Subject: Wind direction sensor for our weather stations

Hello,

We supply small weather stations to growers and need a wind vane that reports its heading to the station's logger. We expect to order about 8,000 a year and can pay 40 euros apiece.

It stands upright on our existing bracket. This has an 80 mm round pad, a 25 mm opening in the middle, and four holes for M3 bolts on a 62 mm circle, at north-east, south-east, south-west and north-west. The cable goes down through the opening, with whatever is on it. Other instruments stand 170 mm from the axis, and a crossbar runs 210 mm above the pad. The mast arm is light, so please stay under 200 g without cable.

The logger expects 0 to 5 V for one full turn, starting at north, and loads the signal with 2 kilohm. The station supplies 10 to 30 V DC and can spare 20 mA. We need the heading within 5 degrees. Fitters should only have to aim the sensor south and bolt it down, with nothing to adjust. They must be able to swap a sensor without touching the logger's terminals.

Growers care about light winds, so it should respond at 1 m/s. Masts lean by up to 3 degrees, and that must not pull the reading aside. It also has to survive gusts of 50 m/s.

It lives outdoors all year in sun, rain and dust, from -30 to 50 °C. We ask for IP64.

Could you let us have a proposal?

Kind regards,
Purchasing, weather stations

## Design

## A breath of wind and a storm

Two winds size this sensor. The fin has about 5,500 mm², with its centre 90 mm behind the axis.

- **Light wind, 1 m/s, vane 30 degrees off.** With a cautious force coefficient of 0.5, the torque is 0.6 Pa × 0.0055 m² × 0.5 × 90 mm = 0.15 N·mm. All friction must stay well below that.
- **Gust, 50 m/s at -30 °C.** Cold air weighs 1.45 kg/m³, so a broadside fin takes 1,810 Pa × 0.0055 m² × 1.2 = 12 N. The same force comes at 55 m/s in mild air.

## What 0.15 N·mm rules out

| Choice | Alternative | Why it loses |
|---|---|---|
| Magnet over a Hall encoder, no contact | Potentiometer | Even a low-torque one drags some tenths of a N·mm, and its track wears |
| | Ring of reed switches | Sixteen sectors are 22.5 degrees wide, so the error reaches 11 degrees |
| Open labyrinth at the hub | Rubbing shaft seal | A lip pressing with 0.5 N at friction 0.3 on a 2 mm radius drags 0.3 N·mm |
| Bearings in a tall neck | Both bearings in a flat lid | Nothing rises inside the hub, so water on the lid has no height to climb before it reaches the upper bearing |
| Moulded ABS housing | Machined aluminium | The lower housing holds about 39 cm³: 41 g in ABS, 105 g in aluminium. That alone takes the sensor past 200 g, and machining works against the price |

## A neck that keeps the rain out

The upper housing narrows from 53 mm to a neck and then to a spigot, which rises inside the vane's hub. The upper bearing sits at its top, 112 to 116 mm above the bracket. Water must pass under the 23.4 mm skirt and climb 24.5 mm through a radial gap of just under 1 mm to reach it. Both bearings are shielded and lightly oiled, because seals or grease would add drag.

The finest dust can pass the labyrinth and the shields, so the board has a wall of its own. The upper housing sends a collar down round the magnet, and a 0.5 mm ABS disc, welded on with solvent, closes its end. The disc lies 0.7 mm below the magnet and 0.55 mm above the encoder chip, and the field passes through it. At -30 °C the pressure in the closed box falls by about 17 kPa, which pulls on the collar's 15 mm opening with 3 N. That is slight for a weld 1 mm wide, and bends the disc by less than 0.1 mm.

The bearing centres are 33.5 mm apart. The gust acts 46 mm above the upper one, so the shaft sees 12 N × 46 mm = 550 N·mm. In its 4 mm journal that is 88 MPa, against about 205 MPa yield for even annealed 316.

The upper bearing locates the rotor: the shaft's head rests on its inner ring, and a 4.005 mm seat grips it. A tight seat eats radial play, so this bearing is bought with the wide play MC5. The lower journal is 3.98 mm and slides, because ABS grows more than steel: 34 mm × 64 × 10⁻⁶ × 50 K = 0.11 mm. The magnet holder stands 0.4 mm below the lower bearing. That leaves room for this growth, and the holder catches the rotor if a press fit lets go.

## A vane balanced for a leaning mast

The tail's moment is about 1,300 g·mm. Unbalanced on a mast leaning 3 degrees, it would pull with 12.8 N·mm × 0.052 = 0.67 N·mm, four times the light wind's torque. A stainless counterweight on the nose cancels it. The remaining offset is estimated at 0.3 mm. On a rotor of about 65 g that pulls with only 0.01 N·mm.

Hub, skirt, arms and fin are one moulding, which saves joints and money. The hub drops over a flat on the shaft. An M3 set screw bears in a notch there, which takes out rotational play and stops the vane from lifting off.

## South, set once at the factory

The magnet's face is 3.5 mm above the board, or 1.75 mm above the encoder chip. The zero is stored with the vane fitted. The upper housing's three posts stand at 0, 120 and 255 degrees, so it fits the base one way only and the stored zero stays true. Four ribs stand at the flange, each midway between two bolt holes. The label's edge runs on from the one that marks south, and an arrow under the floor points the same way.

The board carries a protected supply, rails of 7 to 8 V and 5 V, the encoder, a filter and a buffer. The buffer runs from the higher rail so that it can reach a full 5 V into 2 kilohm. Linear regulators suit the 20 mA allowance: the estimated draw is below 16 mA at any supply voltage.

## Closing the box without exposed screws

The lower housing's floor is raised 22 mm, so the cable gland ends level with the bracket. Its 12 mm thread stands in a 12.2 mm hole, so a ring of neutral silicone under its flange keeps dust out. Three screws enter from below through wells, with their heads 50.5 mm above the bracket and out of the rain. Dust could still pass the 3.2 mm holes round the 2.9 mm screws, so each gets a ring of neutral silicone under its head. A rubber washer would seal too, but it would soften the screws' grip. They pull the posts into cups on the wells. The posts seat first and leave 0.2 mm at the rim, which does no harm because the O-ring seals radially. Its 1.5 mm cord, thinned slightly by stretch, sits in a 1.17 mm gap, a squeeze of about 21 per cent.

## Making 8,000 a year

The volume pays for three moulds but not for heading tools, so the small metal parts are turned from bar. Screws form their own threads in the upper housing, with no brass inserts.

| Piece | Material | Process | What it asks of the shape |
|---|---|---|---|
| Lower housing | ABS, black | Mould parted at the flange's underside | Draft, cored wells |
| Upper housing | ABS, black | Mould parted at the seam, two core pins meeting in the neck | Bore widening both ways from the upper bearing's step |
| Vane | ABS, black | Mould parted in the fin's plane, slides for hub, pockets and nose, then tapping | Hollow hub and nose, pockets under the thick tail arm |
| Counterweight | 316 stainless | Turn, passivate | Thread relief, flat shoulder |
| Shaft | 316 stainless | Turn, mill, grind, passivate | Head at bar diameter |
| Magnet holder | Brass C360 | Saw from hexagon bar, turn | Seat and thread in one chucking |
| Circuit board | FR4, 1.6 mm | Etch, assemble, varnish | Notches for the posts |
| Label | PET film | Steel-rule die | Wall curved one way only |
| Dust disc | ABS sheet, 0.5 mm, black | Steel-rule die | Flat, with a flat seat on the collar |

Bought parts are the 684 and 624 bearings, a 6 × 3 mm magnet, the O-ring, the screws, an M12 gland with its lock nut, and the cables with an inline connector.

## Order of assembly

1. Put the lock nut between its ribs in the lower housing, screw in the gland with silicone under its flange and feed the lead through.
2. Press the lower bearing into the upper housing. Press the upper bearing onto the shaft, lower the two into the neck, and push that bearing home by its outer ring.
3. Screw on the magnet holder and glue in the magnet.
4. Screw the counterweight into the vane. Fit the vane, holding the holder's hexagon to find the flat, and tighten the set screw.
5. Weld the dust disc to its collar. Fit the O-ring and the wired board, store the zero and varnish the bare pads.
6. Close the housing, drive the three screws with silicone under their heads, tighten the gland, apply the label and couple the cable.

## Check against the brief

| Target | Verdict |
|---|---|
| Bracket | Met: 70 mm flange on the 80 mm pad, 3.2 mm holes on 62 mm; the connector is 15 mm across, the opening 25 mm |
| 170 mm to neighbours | Met: the fin sweeps 147 mm |
| 210 mm height | Met: 189 mm |
| Under 200 g | Met by estimate: 150 g without cable |
| 0 to 5 V into 2 kilohm; 10 to 30 V, 20 mA | To be tested; under 16 mA estimated |
| Within 5 degrees | Missed at 1 m/s by estimate: 0.15 N·mm at 30 degrees is 0.005 per degree, so a drag of 0.05 can hold the vane 10 degrees off. At 2 m/s that falls to 2.5 degrees; to be tested from there up. Before release the buyer must agree to 5 degrees from 2 m/s up, or the wind's torque must at least triple, to bring drag's 10 degrees and the lean's 2 down to 4 together; whether a fin that large fits the sweep and height limits, stays under 200 g and stands the gust must still be checked |
| Aim south and bolt down | Met: zero stored, south marked |
| Swap without rewiring | Met: inline connector |
| Response at 1 m/s | To be tested: 0.15 N·mm against an assumed bearing drag of 0.05 |
| 3 degree lean | Missed at 1 m/s by estimate: 0.01 N·mm pulls the reading about 2 degrees aside, on top of drag's 10. At 2 m/s it is 0.5 degrees, or 3 with drag. The larger fin or a finer balance must reduce it, unless the buyer accepts 2 m/s |
| 50 m/s gust | Shaft met at 88 MPa; vane estimated at 15 MPa; vane, housings and their screws to be tested |
| -30 to 50 °C | Expansion met: 0.11 mm in a 0.4 mm gap; electronics to be tested |
| Sun | To be tested: carbon black shields the ABS, but sunlight can still embrittle it. If it weakens too far, the vane and housings must change to ASA |
| IP64 | Dust digit missed, strictly, at the bearings: the finest dust can pass the labyrinth and shields. The board's box is closed by the disc, the O-ring, the gland and the silicone; dust there to be tested. Splash to be tested, upright only |
| 40 euros | Not costed; moulded ABS, a one-piece vane and screws straight into plastic serve it, but pieces, moulds and assembly must still be priced |

The dust shortfall at the bearings comes from sparing the light-wind response. The disc keeps that dust from the board, but in the bearings it can add drag: before release, a test must show how much, and the buyer must agree that IP64 holds for the closed box alone. The box is also to be tested for condensation. The model doesn't have a larger fin yet: it still has the one of about 5,500 mm². Two weak spots lie outside the table. A lasting short of the output at high supply voltage in hot air could overheat the board's nearest boss, so the buffer's current limit or a thermal cut-out must be chosen to prevent that before release. The silicone under the housing screws and the gland depends on care in assembly, and the splash test must show that no water climbs the screws' wells and gets past it.

design.py (build123d, millimetres) builds the pieces and their assembly, and ends with product, the parts list, where each made piece names the folder of its shop programs. Its other words: bodies: what moves as one, the first standing still; joins: how the copies of a body hold; joints: a tree, each at 0 in the pose drawn; holds_by: the pair that keeps a setting, or hand, or load; flexible: thin and springy; cables: drawn only; order: each copy with the way it comes from, and how far; show: about six seconds of the product at work; stands: false if it is held, hung or bolted down; mounted: what a wall, door or bench holds; yearly: how many are made in a year; spec: the ratings, loads, sizes and flows of such a product.

FILE: design.py
"""Wind direction sensor, 0 to 5 V: a balanced vane turns a magnet over a Hall encoder in a rainproof housing."""

from math import cos, degrees, radians, sin, tan

from build123d import *


DRAFT = 0.6
TAPER = tan(radians(DRAFT))
WALL = 2.4
UP = (Align.CENTER, Align.CENTER, Align.MIN)
DOWN = (Align.CENTER, Align.CENTER, Align.MAX)

# Bought parts
UPPER_BEARING = (9, 4, 5.6)  # 684: outside, width, over the inner ring
LOWER_BEARING = (13, 5, 6.9)  # 624
MAGNET_D, MAGNET_H = 6, 3
SEAM_RING = (47, 1.5)  # O-ring: bore, cord
HOUSING_SCREW, BOARD_SCREW = (2.9, 13), (2.2, 9.5)
SET_D, SET_PITCH, SET_L = 3, 0.5, 6  # the vane's set screw
GLAND_D, GLAND_PITCH, GLAND_THREAD, GLAND_AF, GLAND_H = 12, 1.5, 8, 15, 22  # M12 x 1.5 cable gland
LOCK_AF, LOCK_H = 17, 5  # its lock nut
LEAD_D, CABLE_D, CORE_D, STRAND_D = 4.5, 5, 1.6, 0.7

# Lower housing: heights from the flange's underside
FLANGE_D, FLANGE_T = 70, 3
MOUNT_D, MOUNT_CIRCLE = 3.2, 62  # four M3 bolts
BODY_D, BODY_H = 53, 62  # at the seam
FOOT_R = BODY_D / 2 + (BODY_H - FLANGE_T) * TAPER
BORE_R = BODY_D / 2 - WALL
RIB_D, RIB_H = 2.6, 5
SOUTH = 180  # the rib that is aimed south; the label's edge runs on from it
FLOOR_Z, FLOOR_T = GLAND_H, 2  # raised, so that the gland clears the bracket
GLAND_HOLE, LOCK_PLAY = GLAND_D + 0.2, 0.3
STOP_L, STOP_T, STOP_H = 7, 1.4, 3  # three ribs keep the lock nut from turning
ARROW_X, ARROW_R, ARROW_H = 15, 3, 0.4  # under the floor, pointing south
SEAL_D, SEAL_H = 50.3, 3.7  # O-ring seat
RING_LEAD, RING_LEAD_ANGLE = 1.3, 20  # its mouth is wider than the fitted ring
SCREW_CIRCLE, SCREWS = 33, 3
POST_ANGLES = (0, 120, 255)  # uneven, so that the head and its stored zero fit the base one way only
POSTS = [Rot(0, 0, angle) * Pos(SCREW_CIRCLE / 2, 0) for angle in POST_ANGLES]
WELL_D, WELL_WALL, WELL_ROOF, WELL_HOLE, WELL_RIB = 6.6, 1.6, 2.5, 3.2, 1
CUP_D, CUP_H = 6.5, 2.4  # each post stands in a cup on its well
SEAM_GAP = 0.2  # the posts seat before the rim does
SEAM_EDGE, ROOT_R, LEAD_IN = 0.15, 0.6, 0.3

# Upper housing: heights from the seam
SHOULDER_H, SHOULDER_R, BLEND_R = 8, 6, 10
NECK_D, NECK_H, NECK_CHAMFER = 16.5, 26.5, 2
SPIGOT_D, SPIGOT_H = NECK_D - 2 * NECK_CHAMFER, 54  # rises inside the hub
LIP_D, LIP_H, LIP_WALL = 48, 7, 1.6
BACKING_D, BACKING_H = SEAL_D - 0.2, 1.6  # a step on the lip holds the O-ring down, below the lead-in
CEILING = SHOULDER_H - WALL
LOWER_STEP, UPPER_STEP, STEP_W = 21, SPIGOT_H - UPPER_BEARING[1], 0.8
SEAT_GAP = 0.2  # the outer rings touch only the crush ribs, which spares the neck a hoop stress
CRUSH_D, CRUSH_L, CRUSH_RIBS, CRUSH = 1.2, 3.4, 6, 0.1  # the last: how tight they are on the diameter
POST_D, POST_DROP, POST_PILOT = 6.2, 9, 2.45  # for the housing screws
MOUTH_D, MOUTH_H = 3, 2  # leads the screw into its pilot
BOSS_D, BOSS_DROP, BOSS_PILOT = 4.8, 3.5, 1.85  # for the board screws
BOSSES = PolarLocations(SCREW_CIRCLE / 2, SCREWS, 180 / SCREWS).locations
COLLAR_D, COLLAR_WALL, COLLAR_DROP = 17.4, 1.2, 0.7  # round the magnet, wide enough for the lower bearing and a spanner
COLLAR_FOOT, COLLAR_ROOT = 8.5, 13  # it meets the blended ceiling at the first height and sinks in up to the second
DISC_D, DISC_T = 17, 0.5  # closes the collar between magnet and chip

# Vane: heights from the axis of its arms, tail toward +x
ARM_Z = 131  # above the flange's underside
HUB_D, HUB_TOP, HUB_DROP, HUB_CROWN, HUB_EDGE = 17.6, 9, 39.5, 0.3, 0.6
SKIRT_D, SKIRT_H, SKIRT_LAND = 23.4, 3.4, 0.5
HUB_BORE = 14.4
SOCKET_D, SOCKET_DROP, SOCKET_TOP, SOCKET_RIB = 8.6, 12, 6, 1.2
SOCKET_PLAY, SOCKET_LEAD = 0.1, 0.6
SET_BOSS = 6  # round the set screw, on the hub's +y side
NOSE_D, NOSE_L, ARM_BLEND = 12, 49, 0.5
TAIL_D, TAIL_TIP_D, TAIL_L, TAIL_DROOP = 13.5, 2.4, 120, 0.9
POCKET_X, POCKET_PITCH, POCKET_RIB, POCKETS = 12.2, 11, 2, 7  # the tail arm is too thick to mould solid
POCKET_W, POCKET_TOP, POCKET_LAND = 0.36, 0.22, -0.44  # as shares of the arm's diameter; heights from its axis
POCKETS_L = POCKETS * POCKET_PITCH
FIN_T, FIN_H, FIN_EDGE = 2.5, 57.7, 1
LOBE_X, LOBE_H, LEAD_X, LEAD_SWEEP = 17.5, 18.3, 38, 45
TRAIL_X, TRAIL_DROP, TRAIL_SWEEP = 121.5, 3.5, 27
FIN_RADII = [11, 11, 11, 9.5, 7]

# Counterweight: z = 0 at its shoulder
WEIGHT_D, WEIGHT_L, WEIGHT_EDGE = 11.7, 22, 0.8
STEM_D, STEM_PITCH, STEM_L = 6, 1, 22  # M6; its length balances the tail
STEM_RELIEF_D, STEM_RELIEF_W, STEM_CHAMFER = 4.6, 2, 0.7
NOSE_THREAD, NOSE_DRILLED = STEM_L + 2, STEM_L + 5  # depths in the nose arm

# Shaft (z = 0 under its head) and magnet holder
SHAFT_D = 4  # the bearings' bore
SEAT_D, SEAT_L = SHAFT_D + 0.005, UPPER_BEARING[1]  # k5, for the upper bearing, which locates the rotor
JOURNAL_D = SHAFT_D - 0.02  # it slides in the lower bearing as the housing warms and cools
TIP_D, TIP_L = 3.6, 0.6  # a cone leads it into the bearings
HEAD_D, FLAT_AF, FLAT_L, END_CHAMFER = 5, 4.4, 19, 0.3
SPOT_AF, SPOT_W = FLAT_AF - 0.5, 5  # the set screw bears in this notch and under its shoulder
SPOT_TOP = SOCKET_TOP - SET_D / 2 - 0.3  # below the head's end
STUB_D, STUB_PITCH, STUB_L, RELIEF_D, RELIEF_W = 3, 0.5, 6.5, 2.3, 1.3  # M3
GLUE_GAP, END_PLAY = 0.15, 0.4
MAGNET_GAP = 3.5  # from the board's top face; the chip takes 1.75 of it
LOWER_BEARING_Z, UPPER_BEARING_Z = BODY_H + LOWER_STEP - LOWER_BEARING[1], BODY_H + UPPER_STEP
SHAFT_Z, HOLDER_Z = BODY_H + SPIGOT_H, BODY_H - BOSS_DROP + MAGNET_GAP  # above the flange's underside
HEAD_L, JOURNAL_L = ARM_Z + SOCKET_TOP - SHAFT_Z, SHAFT_Z - LOWER_BEARING_Z + END_PLAY
HOLDER_H = SHAFT_Z - JOURNAL_L - HOLDER_Z
HOLDER_AF, HOLDER_THREAD = 8, 8  # hexagon, for a socket spanner
HOLDER_FOOT, HOLDER_NOSE = 7.8, 6.4  # the end faces; the nose meets the inner ring only

# Circuit board
BOARD_D, BOARD_T, BOARD_HOLE, NOTCH_W = 42, 1.6, 2.4, 8
BOARD_Z = BODY_H - BOSS_DROP - BOARD_T
WIRE_PADS = [(-10.5, y) for y in (4.2, 0, -4.2)]  # supply, return, signal

# Label
LABEL_H, LABEL_Z, LABEL_T, LABEL_CORNER = 40, 10, 0.15, 2
LABEL_W = 30
LABEL_R = FOOT_R - (LABEL_Z + LABEL_H / 2 - FLANGE_T) * TAPER
LABEL_ARC = degrees(LABEL_W / LABEL_R)

# Inline connector: z = 0 at the nut's rim, +z toward the sensor
GRIP_L, GRIP_D, GRIP_WAIST, COLLAR_L = 33, 9.2, 8.2, 1.8
PLUG_GROOVE, SOCKET_GROOVE, GROOVE_PITCH = 14.5, 10.5, 1.7
GROOVE_D, GROOVE_W, SPINE_W = 7.6, 0.8, 1.2
NUT_D, NUT_RIM_D, NUT_L, NUT_EDGE = 13.4, 15, 10.2, 1.2
NUT_RIBS, NUT_RIB_D, NUT_RIB_L, NUT_RIB_H = 10, 1.6, 7.5, 0.4
SOCKET_COLLAR, NUT_LIP = 4.5, 1.5
COUPLING_D, COUPLING_L = 11, 6  # M11 x 1 inside the nut

# Places
BASE_Z = 95.4
HOUSING_TURN, HEADING = 255, 180
LABEL_TURN = HOUSING_TURN + SOUTH - LABEL_ARC / 2

# Cable runs: x outward in the plane that they hang in, z from the flange's underside
HANGING = Location((0, 0, BASE_Z), (0, 0, 215))
CABLE_Y = 35
CONNECTOR = Location((110.5, CABLE_Y, -82.7), (0, -75.4, 0)) * Rot(0, 0, 35)
OUTWARD = -Plane(CONNECTOR).z_dir
JACKET_Z = FLOOR_Z + GLAND_THREAD + 6  # the lead's jacket ends here
LEAD_PATH = [(0, 0, JACKET_Z), (0, 0, FLOOR_Z), (0, 0, 0), (0.5, 2, -9), (4.5, 8, -21.5), (11, 16, -33.5), (19.5, 24, -44.5),
             (33, 31, -55), (48, 34.5, -63.5), (64, CABLE_Y, -70), CONNECTOR.position - OUTWARD * GRIP_L]
LOOP = [(158, 24, -92.5), (177.5, 8, -92.5), (203, -3, -92.5), (223, -9, -88.5), (240, -13, -76),
        (251.5, -16, -53.5), (255, -18, -24.5), (250, -19, 7), (236, -18, 37.5), (215, -15, 63),
        (188.5, -10, 81), (158, -3, 90.5), (126.5, 5, 89), (99.5, 12, 75), (82, 18, 58),
        (72.5, 23, 35), (71.5, 26, 9.5), (78.5, 28, -19), (92.5, 27, -45.5), (109.5, 22, -67),
        (129.5, 10, -83), (153.5, -13, -91.5), (177.5, -38, -92.5), (208, -46, -91), (235, -48, -83),
        (256, -48, -70.5), (271, -48, -57)]
CORE_ENDS = {"red": [(272.5, -49.5, -50.5), (272, -50, -40), (269.5, -50, -24.5), (269, -50, -19.5)],
             "black": [(272.5, -48, -50), (270.5, -48, -40.5), (262, -48, -25.5), (260, -48, -21.5)],
             "yellow": [(274, -46.5, -50), (272.5, -46, -37.5), (269, -46, -26.5), (268, -46, -22)]}


def corner(sketch, x, y):
    """The sketch's vertex at x, y."""
    return sketch.vertices().sort_by_distance((x, y, 0))[0]


def make_rib(d, height, taper=0):
    """A round rib with a domed end, to be sunk into a wall."""
    with BuildPart() as rib:
        with BuildSketch():
            Circle(d / 2)
        extrude(amount=height, taper=taper)
        fillet(rib.edges().sort_by(Axis.Z)[-1], 0.4 * d)
    return rib.part


def make_lower_housing():
    floor_top, well_top, rim = FLOOR_Z + FLOOR_T, BODY_H - POST_DROP, BODY_H - SEAM_GAP
    bore_foot = BORE_R - (BODY_H - SEAL_H - floor_top) * TAPER
    mouth_r = SEAL_D / 2 + RING_LEAD * tan(radians(RING_LEAD_ANGLE))
    with BuildPart() as housing:
        with BuildSketch(Plane.XZ) as section:
            Polygon((GLAND_HOLE / 2, FLOOR_Z), (BORE_R, FLOOR_Z), (BORE_R + 2 * FLOOR_Z * TAPER, 0), (FLANGE_D / 2, 0),
                    (FLANGE_D / 2 - FLANGE_T * TAPER, FLANGE_T), (FOOT_R, FLANGE_T), (BODY_D / 2, rim), (mouth_r, rim),
                    (SEAL_D / 2, rim - RING_LEAD), (SEAL_D / 2, BODY_H - SEAL_H), (BORE_R, BODY_H - SEAL_H),
                    (bore_foot, floor_top), (GLAND_HOLE / 2, floor_top), align=None)
            fillet([v for v in section.vertices() if v.Y == FLANGE_T], ROOT_R)
            fillet([corner(section, BORE_R, z) for z in (FLOOR_Z, floor_top)], ROOT_R)
            chamfer(corner(section, BODY_D / 2, rim), SEAM_EDGE)
        revolve(axis=Axis.Z)
        with Locations((0, 0, FLANGE_T - 1)), PolarLocations(FOOT_R - 0.3, 4, SOUTH):  # ribs at the wall's foot
            add(make_rib(RIB_D, RIB_H + 1, 1.5))
        with PolarLocations(MOUNT_CIRCLE / 2, 4, 45):
            Cylinder(MOUNT_D / 2, FLANGE_T, align=UP, mode=Mode.SUBTRACT)
        with BuildSketch(Plane.XY.offset(well_top + CUP_H)), Locations(POSTS):  # screw wells
            Circle(WELL_D / 2 + WELL_WALL)
        extrude(amount=FLOOR_Z - well_top - CUP_H, taper=-DRAFT)
        fillet(housing.edges(Select.NEW).filter_by_position(Axis.Z, floor_top - 0.1, floor_top + 0.1), ROOT_R)
        with BuildSketch(Plane.XY.offset(well_top - WELL_ROOF)), Locations(POSTS):  # tied to the wall
            with Locations((BORE_R - WALL - SCREW_CIRCLE / 2, 0)):
                Rectangle(2 * WALL, WELL_RIB)
        extrude(amount=floor_top - 1 - well_top + WELL_ROOF, taper=-DRAFT)
        with BuildSketch(Plane.XY.offset(well_top - WELL_ROOF)), Locations(POSTS):
            Circle(WELL_D / 2)
        extrude(amount=-well_top, taper=-DRAFT, mode=Mode.SUBTRACT)
        with Locations(POSTS):
            Cylinder(WELL_HOLE / 2, BODY_H, align=UP, mode=Mode.SUBTRACT)
            with Locations((0, 0, well_top)):
                Cylinder(CUP_D / 2, CUP_H, align=UP, mode=Mode.SUBTRACT)
            with Locations((0, 0, well_top + CUP_H)):
                Cone(CUP_D / 2, CUP_D / 2 + LEAD_IN, LEAD_IN, align=DOWN, mode=Mode.SUBTRACT)
        with BuildSketch(Plane.XY.offset(floor_top)), PolarLocations((LOCK_AF + LOCK_PLAY + STOP_T) / 2, 3, SOUTH):
            Rectangle(STOP_T, STOP_L)
        extrude(amount=STOP_H, taper=DRAFT)
        with BuildSketch(Plane.XY.offset(FLOOR_Z)), PolarLocations(ARROW_X, 1, SOUTH):
            RegularPolygon(ARROW_R, 3)
        extrude(amount=-ARROW_H)
    return housing.part


def make_upper_housing():
    rim_r, neck_r = BODY_D / 2 - SHOULDER_H * TAPER, NECK_D / 2 + (NECK_H - SHOULDER_H) * TAPER
    spigot_z = NECK_H + NECK_CHAMFER
    upper_r, lower_r = ((bearing[0] + SEAT_GAP) / 2 for bearing in (UPPER_BEARING, LOWER_BEARING))
    lip_r = LIP_D / 2 - LIP_WALL
    collar_r = COLLAR_D / 2 + (COLLAR_FOOT + COLLAR_DROP) * TAPER
    with BuildPart() as housing:
        with BuildSketch(Plane.YZ) as section:
            Polygon((LIP_D / 2 - 2 * (LIP_H - BACKING_H) * TAPER, -LIP_H), (LIP_D / 2, -BACKING_H),
                    (BACKING_D / 2 - BACKING_H * TAPER, -BACKING_H), (BACKING_D / 2, 0), (BODY_D / 2, 0), (rim_r, SHOULDER_H),
                    (neck_r, SHOULDER_H), (NECK_D / 2, NECK_H), (SPIGOT_D / 2, spigot_z),
                    (SPIGOT_D / 2 - (SPIGOT_H - spigot_z) * TAPER, SPIGOT_H),
                    (upper_r + UPPER_BEARING[1] * TAPER, SPIGOT_H), (upper_r, UPPER_STEP), (upper_r - STEP_W, UPPER_STEP),
                    (upper_r - STEP_W + (UPPER_STEP - spigot_z) * TAPER, spigot_z - 1),
                    (lower_r - STEP_W - 0.1, NECK_H - 1), (lower_r - STEP_W, LOWER_STEP), (lower_r, LOWER_STEP),
                    (lower_r + (LOWER_STEP - CEILING) * TAPER, CEILING), (lip_r - (LIP_H + CEILING) * TAPER, CEILING),
                    (lip_r, -LIP_H), align=None)
            fillet(corner(section, rim_r, SHOULDER_H), SHOULDER_R)
            fillet([corner(section, neck_r, SHOULDER_H), corner(section, lower_r, CEILING)], BLEND_R)
            fillet(corner(section, lip_r, CEILING), WALL / 2)
            chamfer(corner(section, BODY_D / 2, 0), SEAM_EDGE)
            chamfer(corner(section, LIP_D / 2, -LIP_H), LEAD_IN)
            Polygon((COLLAR_D / 2 - COLLAR_WALL, -COLLAR_DROP), (COLLAR_D / 2, -COLLAR_DROP), (collar_r, COLLAR_FOOT),
                    (collar_r + COLLAR_WALL, COLLAR_FOOT),
                    (COLLAR_D / 2 - COLLAR_WALL - (COLLAR_ROOT + COLLAR_DROP) * TAPER, COLLAR_ROOT), align=None)
        revolve(axis=Axis.Z)
        for outside, step, flip in ((UPPER_BEARING[0], UPPER_STEP, 0), (LOWER_BEARING[0], LOWER_STEP, 180)):
            with Locations(Location((0, 0, step), (flip, 0, 0))), PolarLocations((outside - CRUSH + CRUSH_D) / 2, CRUSH_RIBS):
                add(make_rib(CRUSH_D, CRUSH_L))
        for places, d, drop, pilot in ((POSTS, POST_D, POST_DROP, POST_PILOT), (BOSSES, BOSS_D, BOSS_DROP, BOSS_PILOT)):
            with BuildSketch(Plane.XY.offset(-drop)), Locations(places):
                Circle(d / 2)
            extrude(amount=drop + CEILING + 2, taper=-DRAFT)
            fillet(housing.edges(Select.NEW).filter_by_position(Axis.Z, CEILING - 0.1, SHOULDER_H), ROOT_R)
            with BuildSketch(Plane.XY.offset(-drop)), Locations(places):
                Circle(pilot / 2)
            extrude(amount=drop + CEILING, taper=DRAFT, mode=Mode.SUBTRACT)
        with BuildSketch(Plane.XY.offset(-POST_DROP)), Locations(POSTS):
            Circle(MOUTH_D / 2)
        extrude(amount=MOUTH_H, mode=Mode.SUBTRACT)
    return housing.part


def make_fin():
    with BuildPart() as fin:
        with BuildSketch(Plane.XZ) as outline:
            points = [(LOBE_X, LOBE_H), (LEAD_X, LOBE_H), (LEAD_X + (FIN_H - LOBE_H) * tan(radians(LEAD_SWEEP)), FIN_H),
                      (TRAIL_X + (FIN_H + TRAIL_DROP) * tan(radians(TRAIL_SWEEP)), FIN_H), (TRAIL_X, -TRAIL_DROP)]
            Polygon(*points[::-1], (LOBE_X, 0), align=None)
            for point, radius in zip(points, FIN_RADII):
                fillet(corner(outline, *point), radius)
        extrude(amount=FIN_T / 2, both=True)
        fillet(fin.edges().filter_by(Plane.XZ), FIN_EDGE)
    return fin.part


def make_hub_room():
    """The hollow of the hub, round a ribbed socket for the shaft."""
    roof = HUB_TOP - WALL
    with BuildPart() as room:
        with BuildSketch(Plane.XY.offset(-HUB_DROP)):
            Circle(HUB_BORE / 2)
        extrude(amount=HUB_DROP + roof, taper=DRAFT)
        with BuildSketch(Plane.XY.offset(-SOCKET_DROP)):
            Circle(SOCKET_D / 2)
            Rectangle(SOCKET_RIB, HUB_D)
        extrude(amount=SOCKET_DROP + roof, taper=-DRAFT, mode=Mode.SUBTRACT)
        with BuildSketch(Plane.XY.offset(-SET_BOSS / 2)), Locations((0, HUB_BORE / 2)):
            Rectangle(SET_BOSS, HUB_BORE)
        extrude(amount=SET_BOSS / 2 + roof, taper=-DRAFT, mode=Mode.SUBTRACT)
        with BuildSketch(Plane.XY.offset(-SOCKET_DROP)):
            Circle((HEAD_D + SOCKET_PLAY) / 2)
            with Locations((0, FLAT_AF + SOCKET_PLAY / 2)):
                Rectangle(2 * HEAD_D, HEAD_D, mode=Mode.SUBTRACT)
        extrude(amount=SOCKET_DROP + SOCKET_TOP)
        with Locations((0, 0, -SOCKET_DROP)):
            Cone(HEAD_D / 2 + SOCKET_LEAD, HEAD_D / 2 - SOCKET_LEAD, 2 * SOCKET_LEAD, align=UP)
    return room.part


def tail_d(x):
    return TAIL_D - (TAIL_D - TAIL_TIP_D) * x / TAIL_L


def tail_z(x, share):
    return share * tail_d(x) - x * tan(radians(TAIL_DROOP))

def make_tail_pockets():
    """Short, round-ended pockets in a narrow flat under the tail arm; the ribs between them keep it stiff against twist."""
    length = POCKET_PITCH - POCKET_RIB
    with BuildPart() as pockets:
        for n in range(POCKETS):
            x = POCKET_X + n * POCKET_PITCH + length / 2
            with BuildSketch(Plane((x, 0, tail_z(x, POCKET_TOP)))):
                SlotOverall(length, POCKET_W * tail_d(x))
            extrude(amount=-TAIL_D, taper=-DRAFT)
            fillet(pockets.edges(Select.LAST).group_by(Axis.Z)[-1], POCKET_W * tail_d(x) / 3)
        with BuildSketch(Plane.XZ):
            start, end = POCKET_X + 1, POCKET_X + POCKETS_L
            Polygon((start, -TAIL_D), (end, -TAIL_D), (end, tail_z(end, POCKET_LAND)), (start, tail_z(start, POCKET_LAND)), align=None)
        extrude(amount=TAIL_D / 4, both=True)
    return pockets.part


def make_nose_bore():
    """Cored up to the hub, at the size from which the counterweight's thread is drilled and tapped."""
    with BuildPart() as bore:
        with BuildSketch(Plane.YZ.offset(-NOSE_L)):
            Circle((STEM_D - STEM_PITCH) / 2)
        extrude(amount=NOSE_L - HUB_D / 2, taper=DRAFT)
    return bore.part


def make_vane(tapped=True):
    with BuildPart() as vane:
        with BuildSketch(Plane.XZ) as section:
            Polygon((0, -HUB_DROP), (SKIRT_D / 2, -HUB_DROP), (SKIRT_D / 2, SKIRT_LAND - HUB_DROP),
                    (HUB_D / 2, SKIRT_H - HUB_DROP), (HUB_D / 2, HUB_TOP), (0, HUB_TOP + HUB_CROWN), align=None)
            fillet(corner(section, HUB_D / 2, HUB_TOP), HUB_EDGE)
        revolve(axis=Axis.Z)
        with BuildSketch(Plane.YZ):
            Circle(NOSE_D / 2)
        extrude(amount=-NOSE_L)
        with Locations(Rot(0, 90 + TAIL_DROOP, 0)):
            Cone(TAIL_D / 2, TAIL_TIP_D / 2, TAIL_L, align=UP)
        fillet([e for e in vane.edges().filter_by(GeomType.BSPLINE) if abs(e.center().X) < HUB_D], ARM_BLEND)
        add(make_fin())
        add([make_hub_room(), make_tail_pockets(), make_nose_bore()], mode=Mode.SUBTRACT)
        with BuildSketch(Plane.XZ):
            Circle((SET_D if tapped else SET_D - SET_PITCH) / 2)
        extrude(amount=-HUB_D, mode=Mode.SUBTRACT)
        if tapped:
            with Locations(Plane.YZ.offset(-NOSE_L)):
                Cylinder((STEM_D - STEM_PITCH) / 2, NOSE_DRILLED, align=UP, mode=Mode.SUBTRACT)
                Cylinder(STEM_D / 2, NOSE_THREAD, align=UP, mode=Mode.SUBTRACT)
    return vane.part

def make_counterweight():
    with BuildPart() as weight:
        Cylinder(WEIGHT_D / 2, WEIGHT_L, align=DOWN)
        fillet(weight.edges().sort_by(Axis.Z)[0], WEIGHT_EDGE)
        chamfer(weight.edges().sort_by(Axis.Z)[-1], END_CHAMFER)
        Cylinder(STEM_RELIEF_D / 2, STEM_RELIEF_W, align=UP)
        with Locations((0, 0, STEM_RELIEF_W)):
            Cylinder(STEM_D / 2, STEM_L - STEM_RELIEF_W, align=UP)
        chamfer(weight.edges().sort_by(Axis.Z)[-1], STEM_CHAMFER)
    return weight.part


def make_shaft():
    """The head rests on the upper bearing; no groove weakens the journal where the wind bends it."""
    with BuildPart() as shaft:
        Cylinder(HEAD_D / 2, HEAD_L, align=UP)
        Cylinder(SEAT_D / 2, SEAT_L, align=DOWN)
        Cylinder(JOURNAL_D / 2, JOURNAL_L - TIP_L, align=DOWN)
        with Locations((0, 0, -JOURNAL_L)):
            Cone(TIP_D / 2, JOURNAL_D / 2, TIP_L, align=UP)
            Cylinder(RELIEF_D / 2, RELIEF_W, align=DOWN)
        with Locations((0, 0, -JOURNAL_L - RELIEF_W)):
            Cylinder(STUB_D / 2, STUB_L - RELIEF_W, align=DOWN)
        ends = shaft.edges().filter_by(GeomType.CIRCLE).sort_by(Axis.Z)
        chamfer([ends[0], ends[-1]], END_CHAMFER)
        with Locations((0, FLAT_AF, HEAD_L)):
            Box(HEAD_D, HEAD_D, FLAT_L, align=DOWN, mode=Mode.SUBTRACT)
        with Locations((0, SPOT_AF, HEAD_L - SPOT_TOP)):
            Box(HEAD_D, HEAD_D, SPOT_W, align=DOWN, mode=Mode.SUBTRACT)
    return shaft.part


def make_magnet_holder():
    """Screwed up to the shaft's shoulder, it is also the nut that keeps the rotor from lifting out."""
    with BuildPart() as holder:
        with BuildSketch():
            RegularPolygon(HOLDER_AF / 2, 6, major_radius=False)
        extrude(amount=HOLDER_H)
        Cone(HOLDER_FOOT / 2, HOLDER_FOOT / 2 + HOLDER_H, HOLDER_H, align=UP, mode=Mode.INTERSECT)
        Cone(HOLDER_NOSE / 2 + HOLDER_H, HOLDER_NOSE / 2, HOLDER_H, align=UP, mode=Mode.INTERSECT)
        Cylinder((STUB_D - STUB_PITCH) / 2, HOLDER_H, align=UP, mode=Mode.SUBTRACT)
        Cylinder((MAGNET_D + GLUE_GAP) / 2, MAGNET_H, align=UP, mode=Mode.SUBTRACT)
        with Locations((0, 0, HOLDER_H)):
            Cylinder(STUB_D / 2, HOLDER_THREAD, align=DOWN, mode=Mode.SUBTRACT)
    return holder.part


def make_circuit_board():
    with BuildPart() as board:
        with BuildSketch():
            Circle(BOARD_D / 2)
            with Locations(POSTS), Locations((NOTCH_W / 2, 0)):  # the housing's posts pass here
                SlotCenterToCenter(NOTCH_W, NOTCH_W, mode=Mode.SUBTRACT)
            with Locations(BOSSES):
                Circle(BOARD_HOLE / 2, mode=Mode.SUBTRACT)
        extrude(amount=BOARD_T)
    return board.part


def make_dust_disc():
    """Welded to the upper housing's collar, it keeps dust from the board."""
    with BuildPart() as disc:
        Cylinder(DISC_D / 2, DISC_T, align=UP)
    return disc.part


def make_label():
    """Wrapped round z, its middle toward +x."""
    with BuildPart() as label:
        with BuildSketch(Plane.XZ.rotated((0, 0, -LABEL_ARC / 2))), Locations((LABEL_R + LABEL_T / 2, 0)):
            Rectangle(LABEL_T, LABEL_H)
        revolve(axis=Axis.Z, revolution_arc=LABEL_ARC)
        fillet(label.edges().sort_by(SortBy.LENGTH)[:4], LABEL_CORNER)
    return label.part


def make_inner_ring(outside, width, land):
    with BuildPart() as ring:
        Cylinder(land / 2, width, align=UP)
        Cylinder(SHAFT_D / 2, width, align=UP, mode=Mode.SUBTRACT)
    return ring.part


def make_outer_ring(outside, width, land):
    """With its balls and recessed shields."""
    with BuildPart() as ring:
        Cylinder(outside / 2, width, align=UP)
        Cylinder(land / 2 + 0.05, width, align=UP, mode=Mode.SUBTRACT)
        with Locations((0, 0, 0), (0, 0, width)):
            Cylinder(outside / 2 - STEP_W, 0.6, mode=Mode.SUBTRACT)
    return ring.part


def make_magnet():
    with BuildPart() as magnet:
        Cylinder(MAGNET_D / 2, MAGNET_H, align=UP)
        chamfer(magnet.edges().filter_by(GeomType.CIRCLE), 0.2)
    return magnet.part


def make_o_ring(bore, cord):
    with BuildPart() as ring:
        Torus((bore + cord) / 2, cord / 2)
    return ring.part


def make_tapping_screw(d, length):
    with BuildPart() as screw:
        with BuildSketch(Plane.XZ) as section:
            Polygon((0, -length), (0.1 * d, -length), (d / 2, 0.8 * d - length), (d / 2, 0), (0.95 * d, 0),
                    (0.95 * d, 0.83 * d), (0, 0.83 * d), align=None)
            fillet(corner(section, d, d), 0.35 * d)
        revolve(axis=Axis.Z)
        with Locations((0, 0, 0.83 * d)), PolarLocations(0, 2, 0, 180):
            Box(d, 0.22 * d, 0.45 * d, align=DOWN, mode=Mode.SUBTRACT)
    return screw.part


def make_set_screw():
    with BuildPart() as screw:
        Cylinder(SET_D / 2, SET_L, align=DOWN)
        chamfer(screw.edges().sort_by(Axis.Z)[0], 0.12 * SET_D)
        with BuildSketch():
            RegularPolygon(SET_D / 4, 6, major_radius=False)
        extrude(amount=-0.4 * SET_L, mode=Mode.SUBTRACT)
    return screw.part


def make_gland():
    """Its dome nut closes a seal and a collet on the lead's jacket."""
    with BuildPart() as gland:
        with BuildSketch(Plane.XZ) as section:
            dome_r, dome_z = 0.7 * GLAND_D, GLAND_H / 4
            Polygon((LEAD_D / 2, -GLAND_THREAD), (GLAND_D / 2, -GLAND_THREAD), (GLAND_D / 2, dome_z), (dome_r, dome_z),
                    (dome_r, GLAND_H - 6), (GLAND_D / 2, GLAND_H), (LEAD_D / 2, GLAND_H), align=None)
            fillet(corner(section, dome_r, GLAND_H - 6), 6)
        revolve(axis=Axis.Z)
        with BuildSketch():
            RegularPolygon(GLAND_AF / 2, 6, major_radius=False)
            Circle(LEAD_D / 2, mode=Mode.SUBTRACT)
        extrude(amount=dome_z - 2)
    return gland.part


def make_lock_nut():
    with BuildPart() as nut:
        with BuildSketch():
            RegularPolygon(LOCK_AF / 2, 6, major_radius=False, rotation=SOUTH + 30)
            Circle(GLAND_D / 2, mode=Mode.SUBTRACT)
        extrude(amount=LOCK_H)
    return nut.part


def make_grip(start, groove):
    """The moulded strain relief of either connector half, from z = start to the cable."""
    with BuildPart() as grip:
        with BuildSketch(Plane.XZ) as section:
            with BuildLine():
                collar = GRIP_L - COLLAR_L
                waist = Spline((GRIP_D / 2, start), (GRIP_D / 2 - 0.3, groove + 2), (GRIP_D / 2, groove + 8),
                               (GRIP_WAIST / 2, collar - 4), (GRIP_WAIST / 2, collar))
                Polyline(waist @ 1, (GRIP_D / 2, collar), (GRIP_D / 2, GRIP_L), (0, GRIP_L), (0, start), waist @ 0)
            make_face()
            fillet([corner(section, GRIP_D / 2, z) for z in (collar, GRIP_L)], 0.45)
        revolve(axis=Axis.Z)
        with BuildSketch(*[Plane.XY.offset(groove + n * GROOVE_PITCH) for n in range(3)]):  # on both sides of a spine
            Circle(GRIP_D)
            Circle(GROOVE_D / 2, mode=Mode.SUBTRACT)
            Rectangle(SPINE_W, 3 * GRIP_D, mode=Mode.SUBTRACT)
        extrude(amount=GROOVE_W / 2, both=True, mode=Mode.SUBTRACT)
        with Locations(*[(0, y, GRIP_L - 5) for y in (-GRIP_WAIST / 2, GRIP_WAIST / 2)]):  # left by the cable's holding pins
            Cylinder(0.5, 2, rotation=(90, 0, 0), mode=Mode.SUBTRACT)
    return grip.part


def make_connector_plug():
    with BuildPart() as plug:
        add(make_grip(COUPLING_L, PLUG_GROOVE))
        with Locations((0, 0, COUPLING_L)):
            Cylinder(COUPLING_D / 2 - 0.2, NUT_L - COUPLING_L - NUT_LIP, align=UP)
    return plug.part


def make_connector_socket():
    with BuildPart() as socket:
        with Locations((0, 0, COUPLING_L)):
            Cylinder(COUPLING_D / 2, COUPLING_L + SOCKET_COLLAR, align=DOWN)
        chamfer(socket.edges().sort_by(Axis.Z)[0], (COUPLING_D - GRIP_D) / 2 - 0.1)
        add(make_grip(SOCKET_COLLAR, SOCKET_GROOVE), rotation=(0, 180, 0))
    return socket.part


def make_coupling_nut():
    with BuildPart() as nut:
        Cylinder(NUT_D / 2, NUT_L, align=UP)
        fillet(nut.edges().sort_by(Axis.Z)[-1], NUT_EDGE)
        Cone(NUT_RIM_D / 2, NUT_D / 2, NUT_EDGE, align=UP)
        with PolarLocations((NUT_D - NUT_RIB_D) / 2 + NUT_RIB_H, NUT_RIBS):
            add(make_rib(NUT_RIB_D, NUT_RIB_L))
        Cylinder(COUPLING_D / 2, NUT_L - NUT_LIP, align=UP, mode=Mode.SUBTRACT)
        Cylinder(GRIP_D / 2 + 0.1, NUT_L, align=UP, mode=Mode.SUBTRACT)
    return nut.part


def fixed(z):
    """A place on the axis, z above the flange's underside, turned with the housing."""
    return Location((0, 0, BASE_Z + z), (0, 0, HOUSING_TURN))


def turning(z):
    """A place on the axis, turned with the vane."""
    return Location((0, 0, BASE_Z + z), (0, 0, HEADING))


def cable(d, finish, points, place=HANGING):
    """A cable that passes each point along the chord of its neighbours."""
    spots = [(place * Pos(p)).position for p in points]
    ways = [(b - a).normalized() for a, b in zip(spots[:1] + spots, spots[1:] + spots[-1:])]
    return {"d": d, "finish": finish, "through": [["housing", list(p), list(w)] for p, w in zip(spots, ways)]}


def cores():
    """Each core: from the lead's jacket to its pad, and from the extension's jacket to its tinned end."""
    for (colour, path), (x, y), off in zip(CORE_ENDS.items(), WIRE_PADS, (CORE_D, 0, -CORE_D)):
        inside = [(0, 0.7 * off, JACKET_Z), (0, 0.7 * off, JACKET_Z + 3), (x, y, BOARD_Z - 5), (x, y, BOARD_Z)]
        yield cable(CORE_D, f"{colour} plastic", inside, fixed(0))
        yield cable(CORE_D, f"{colour} plastic", LOOP[-1:] + path[:-1])
        yield cable(STRAND_D, "tin", path[-2:])


if __name__ == "__main__":
    housing_screw, board_screw = make_tapping_screw(*HOUSING_SCREW), make_tapping_screw(*BOARD_SCREW)
    label_place = Location((0, 0, BASE_Z + LABEL_Z + LABEL_H / 2), (0, 0, LABEL_TURN)) * Rot(0, -DRAFT, 0)
    assembly = Compound(children=[
        fixed(0) * make_lower_housing(),  # Lower housing-1
        fixed(BODY_H) * make_upper_housing(),  # Upper housing-1
        fixed(BODY_H - COLLAR_DROP - DISC_T) * make_dust_disc(),  # Dust disc-1
        fixed(BODY_H - (SEAL_H + BACKING_H) / 2) * make_o_ring(*SEAM_RING),  # Seam O-ring-1
        *[fixed(BODY_H - POST_DROP - WELL_ROOF) * at * Rot(180, 0, 0) * housing_screw for at in POSTS],  # Housing screw
        fixed(BOARD_Z) * make_circuit_board(),  # Circuit board-1
        *[fixed(BOARD_Z) * at * Rot(180, 0, 0) * board_screw for at in BOSSES],  # Board screw
        fixed(FLOOR_Z) * Rot(180, 0, 0) * make_gland(),  # Cable gland-1
        fixed(FLOOR_Z + FLOOR_T) * make_lock_nut(),  # Lock nut-1
        label_place * make_label(),  # Label-1
        fixed(UPPER_BEARING_Z) * make_outer_ring(*UPPER_BEARING),  # Upper bearing outer ring-1
        fixed(LOWER_BEARING_Z) * make_outer_ring(*LOWER_BEARING),  # Lower bearing outer ring-1
        turning(UPPER_BEARING_Z) * make_inner_ring(*UPPER_BEARING),  # Upper bearing inner ring-1
        turning(LOWER_BEARING_Z) * make_inner_ring(*LOWER_BEARING),  # Lower bearing inner ring-1
        turning(SHAFT_Z) * make_shaft(),  # Shaft-1
        turning(HOLDER_Z) * make_magnet_holder(),  # Magnet holder-1
        turning(HOLDER_Z) * make_magnet(),  # Magnet-1
        turning(ARM_Z) * make_vane(),  # Vane-1
        turning(ARM_Z) * Location((0, SPOT_AF - HEAD_D / 2 + SET_L, 0), (-90, 0, 0)) * make_set_screw(),  # Set screw-1
        turning(ARM_Z) * Location((-NOSE_L, 0, 0), (0, 90, 0)) * make_counterweight(),  # Counterweight-1
        HANGING * CONNECTOR * make_connector_plug(),  # Connector plug-1
        HANGING * CONNECTOR * make_connector_socket(),  # Connector socket-1
        HANGING * CONNECTOR * make_coupling_nut(),  # Coupling nut-1
    ])

ABS = {"material": "ABS", "finish": "glossy black plastic"}  # UV-stabilised with carbon black
INLINE = {"bought": "inline connector IP67, 4 pins, moulded onto its cables", "finish": "black rubber", "material": "PVC"}
COUPLING = {"d": COUPLING_D, "pitch": 1, "from": [0, 0, 0], "to": [0, 0, COUPLING_L]}
STUB, STEM = {"d": STUB_D, "pitch": STUB_PITCH}, {"d": STEM_D, "pitch": STEM_PITCH}
NOSE_WAY = [-cos(radians(HEADING)), -sin(radians(HEADING)), 0]
SIDE_WAY = [NOSE_WAY[1], -NOSE_WAY[0], 0]
FIN_CENTRE = list((turning(ARM_Z) * Pos(TRAIL_X - FIN_H / 2, 0, FIN_H / 2)).position)
ABOVE, BELOW = [0, 0, 1], [0, 0, -1]

product = {
    "name": "Wind direction sensor",
    "yearly": 8000,
    "pieces": {
        "Lower housing": {"folder": "lower_housing", **ABS},
        "Upper housing": {"folder": "upper_housing", **ABS},
        "Dust disc": {"folder": "dust_disc", **ABS},
        "Vane": {"folder": "vane", **ABS,
                 "threads": [{"male": False, **STEM, "from": [-NOSE_L, 0, 0], "to": [NOSE_THREAD - NOSE_L, 0, 0]}]},
        "Counterweight": {"folder": "counterweight", "material": "stainless steel 316", "finish": "stainless steel",
                          "threads": [{"male": True, **STEM, "from": [0, 0, STEM_RELIEF_W], "to": [0, 0, STEM_L]}]},
        "Shaft": {"folder": "shaft", "material": "stainless steel 316", "finish": "stainless steel",  # cold-drawn bar
                  "threads": [{"male": True, **STUB, "from": [0, 0, -JOURNAL_L - RELIEF_W], "to": [0, 0, -JOURNAL_L - STUB_L]}]},
        "Magnet holder": {"folder": "magnet_holder", "material": "brass C360", "finish": "brass",
                          "threads": [{"male": False, **STUB, "from": [0, 0, HOLDER_H], "to": [0, 0, HOLDER_H - HOLDER_THREAD]}]},
        "Circuit board": {"folder": "circuit_board", "material": "FR4", "finish": "green plastic"},
        "Label": {"folder": "label", "material": "PET", "finish": "#d4d5da plastic", "flexible": True},
        # both bearings are shielded and lightly oiled: seals or grease would raise the starting wind
        # the upper one has the wide radial play MC5, so that it still runs free on its tight seat
        "Upper bearing outer ring": {"bought": "BEARING 684 MC5", "material": "stainless steel"},
        "Upper bearing inner ring": {"bought": "BEARING 684 MC5", "material": "stainless steel"},
        "Lower bearing outer ring": {"bought": "BEARING 624", "material": "stainless steel"},
        "Lower bearing inner ring": {"bought": "BEARING 624", "material": "stainless steel"},
        "Magnet": {"bought": "disc magnet 6 x 3, N35, magnetised across its diameter", "material": "NdFeB", "finish": "chrome", "grams": 0.6},
        "Seam O-ring": {"bought": "ORING 47x1.5", "material": "rubber EPDM"},
        "Housing screw": {"bought": "TAPPING 2.9x13", "material": "stainless steel"},
        "Board screw": {"bought": "TAPPING 2.2x9.5", "material": "stainless steel"},
        "Set screw": {"bought": "ISO4026 M3x6", "material": "stainless steel"},
        "Cable gland": {"bought": "GLAND M12", "material": "PA6", "finish": "black plastic"},
        "Lock nut": {"bought": "lock nut M12 x 1.5 for a cable gland", "material": "PA6", "finish": "black plastic",
                     "threads": [{"male": False, "d": GLAND_D, "pitch": GLAND_PITCH, "from": [0, 0, 0], "to": [0, 0, LOCK_H]}]},
        "Connector plug": INLINE,
        "Connector socket": {**INLINE, "threads": [{"male": True, **COUPLING}]},
        "Coupling nut": {**INLINE, "threads": [{"male": False, **COUPLING}]},
    },
    "bodies": {
        "housing": ["Lower housing-1"],
        "rotor": ["Vane-1", "Set screw-1", "Counterweight-1", "Shaft-1", "Magnet holder-1", "Magnet-1",
                  "Upper bearing inner ring-1", "Lower bearing inner ring-1"],
    },
    "joins": [
        ["Upper bearing outer ring-1", "Upper housing-1", "press"],
        ["Lower bearing outer ring-1", "Upper housing-1", "press"],
        ["Upper bearing inner ring-1", "Shaft-1", "press"],
        ["Magnet holder-1", "Shaft-1", "glue"],  # low-strength threadlocker in the M3: a spanner undoes it
        ["Magnet-1", "Magnet holder-1", "glue"],
        ["Counterweight-1", "Vane-1", "glue"],  # a drop of adhesive locks the M6, which is only hand-tight
        ["Label-1", "Lower housing-1", "glue"],
        ["Dust disc-1", "Upper housing-1", "glue"],  # solvent cement, all the way round
    ],
    "joints": [{"name": "heading", "type": "hinge", "on": "housing", "moves": "rotor",
                "at": [0, 0, BASE_Z + UPPER_BEARING_Z], "axis": ABOVE, "holds_by": "load"}],
    "cables": [cable(LEAD_D, "black rubber", LEAD_PATH),
               cable(CABLE_D, "black rubber", [CONNECTOR.position + OUTWARD * s for s in (GRIP_L - 4, GRIP_L)] + LOOP),
               *cores()],

    "order": [
        {"put": ["Lower housing-1"]},
        {"put": ["Lock nut-1"], "from": ABOVE, "travel": 45},
        {"put": ["Cable gland-1"], "from": BELOW, "travel": 35},  # silicone under its flange; the lead slides in it until the housing is shut
        {"group": "head", "steps": [
            {"put": ["Upper housing-1"]},
            {"put": ["Lower bearing outer ring-1", "Lower bearing inner ring-1"], "from": BELOW, "travel": 35},
            {"group": "spindle", "steps": [
                {"put": ["Shaft-1"]},
                {"put": ["Upper bearing outer ring-1", "Upper bearing inner ring-1"], "from": BELOW, "travel": 50}]},
            {"put": ["@spindle"], "from": ABOVE, "travel": 50},  # pushed home by a sleeve on the outer ring
            {"put": ["Magnet holder-1"], "from": BELOW, "travel": 30},
            {"put": ["Magnet-1"], "from": BELOW, "travel": 15},
            {"group": "balanced vane", "steps": [
                {"put": ["Vane-1"]},
                {"put": ["Counterweight-1"], "from": NOSE_WAY, "travel": 30}]},
            {"put": ["@balanced vane"], "from": ABOVE, "travel": 50},  # the holder's hexagon is held, to find the flat
            {"put": ["Set screw-1"], "from": SIDE_WAY, "travel": 15},
            {"put": ["Dust disc-1"], "from": BELOW, "travel": 15},  # only now, as it hides the holder's hexagon
            {"put": ["Seam O-ring-1"], "from": BELOW, "travel": 15},
            {"put": ["Circuit board-1"], "from": BELOW, "travel": 15},  # with the lead's cores soldered in
            # then the zero is stored, in a jig that takes the posts and holds the vane, and the bare pads are varnished
            {"put": [f"Board screw-{n + 1}" for n in range(SCREWS)], "from": BELOW, "travel": 15}]},
        {"put": ["@head"], "from": ABOVE, "travel": 20},
        {"put": [f"Housing screw-{n + 1}" for n in range(SCREWS)], "from": BELOW, "travel": 65},  # neutral silicone under each head
        {"put": ["Label-1"], "from": [cos(radians(LABEL_TURN)), sin(radians(LABEL_TURN)), 0], "travel": 15},  # its edge on the south rib
        # the plug and its nut come on the lead; only the socket is coupled last
        {"put": ["Connector plug-1", "Coupling nut-1", "Connector socket-1"], "from": [1, -1, 0], "travel": 30},
    ],
    "show": [{"move": {"heading": 140}, "seconds": 1.5}, {"move": {"heading": 95}, "seconds": 0.8},
             {"move": {"heading": 115}, "seconds": 0.7}, {"move": {"heading": 385}, "seconds": 2.2},
             {"move": {"heading": 360}, "seconds": 0.8}],
    "stands": False,
    "mounted": ["Lower housing-1"],
    "spec": {
        "volts": 30, "watts": 0.48,
        "ip": 64,
        "mates": [["Lower housing-1", f"PCD {MOUNT_CIRCLE}"]],
        "loads": [{"on": "Vane-1", "newtons": 12, "way": SIDE_WAY, "at": FIN_CENTRE}],  # a gust of 55 m/s, broadside
    },
}
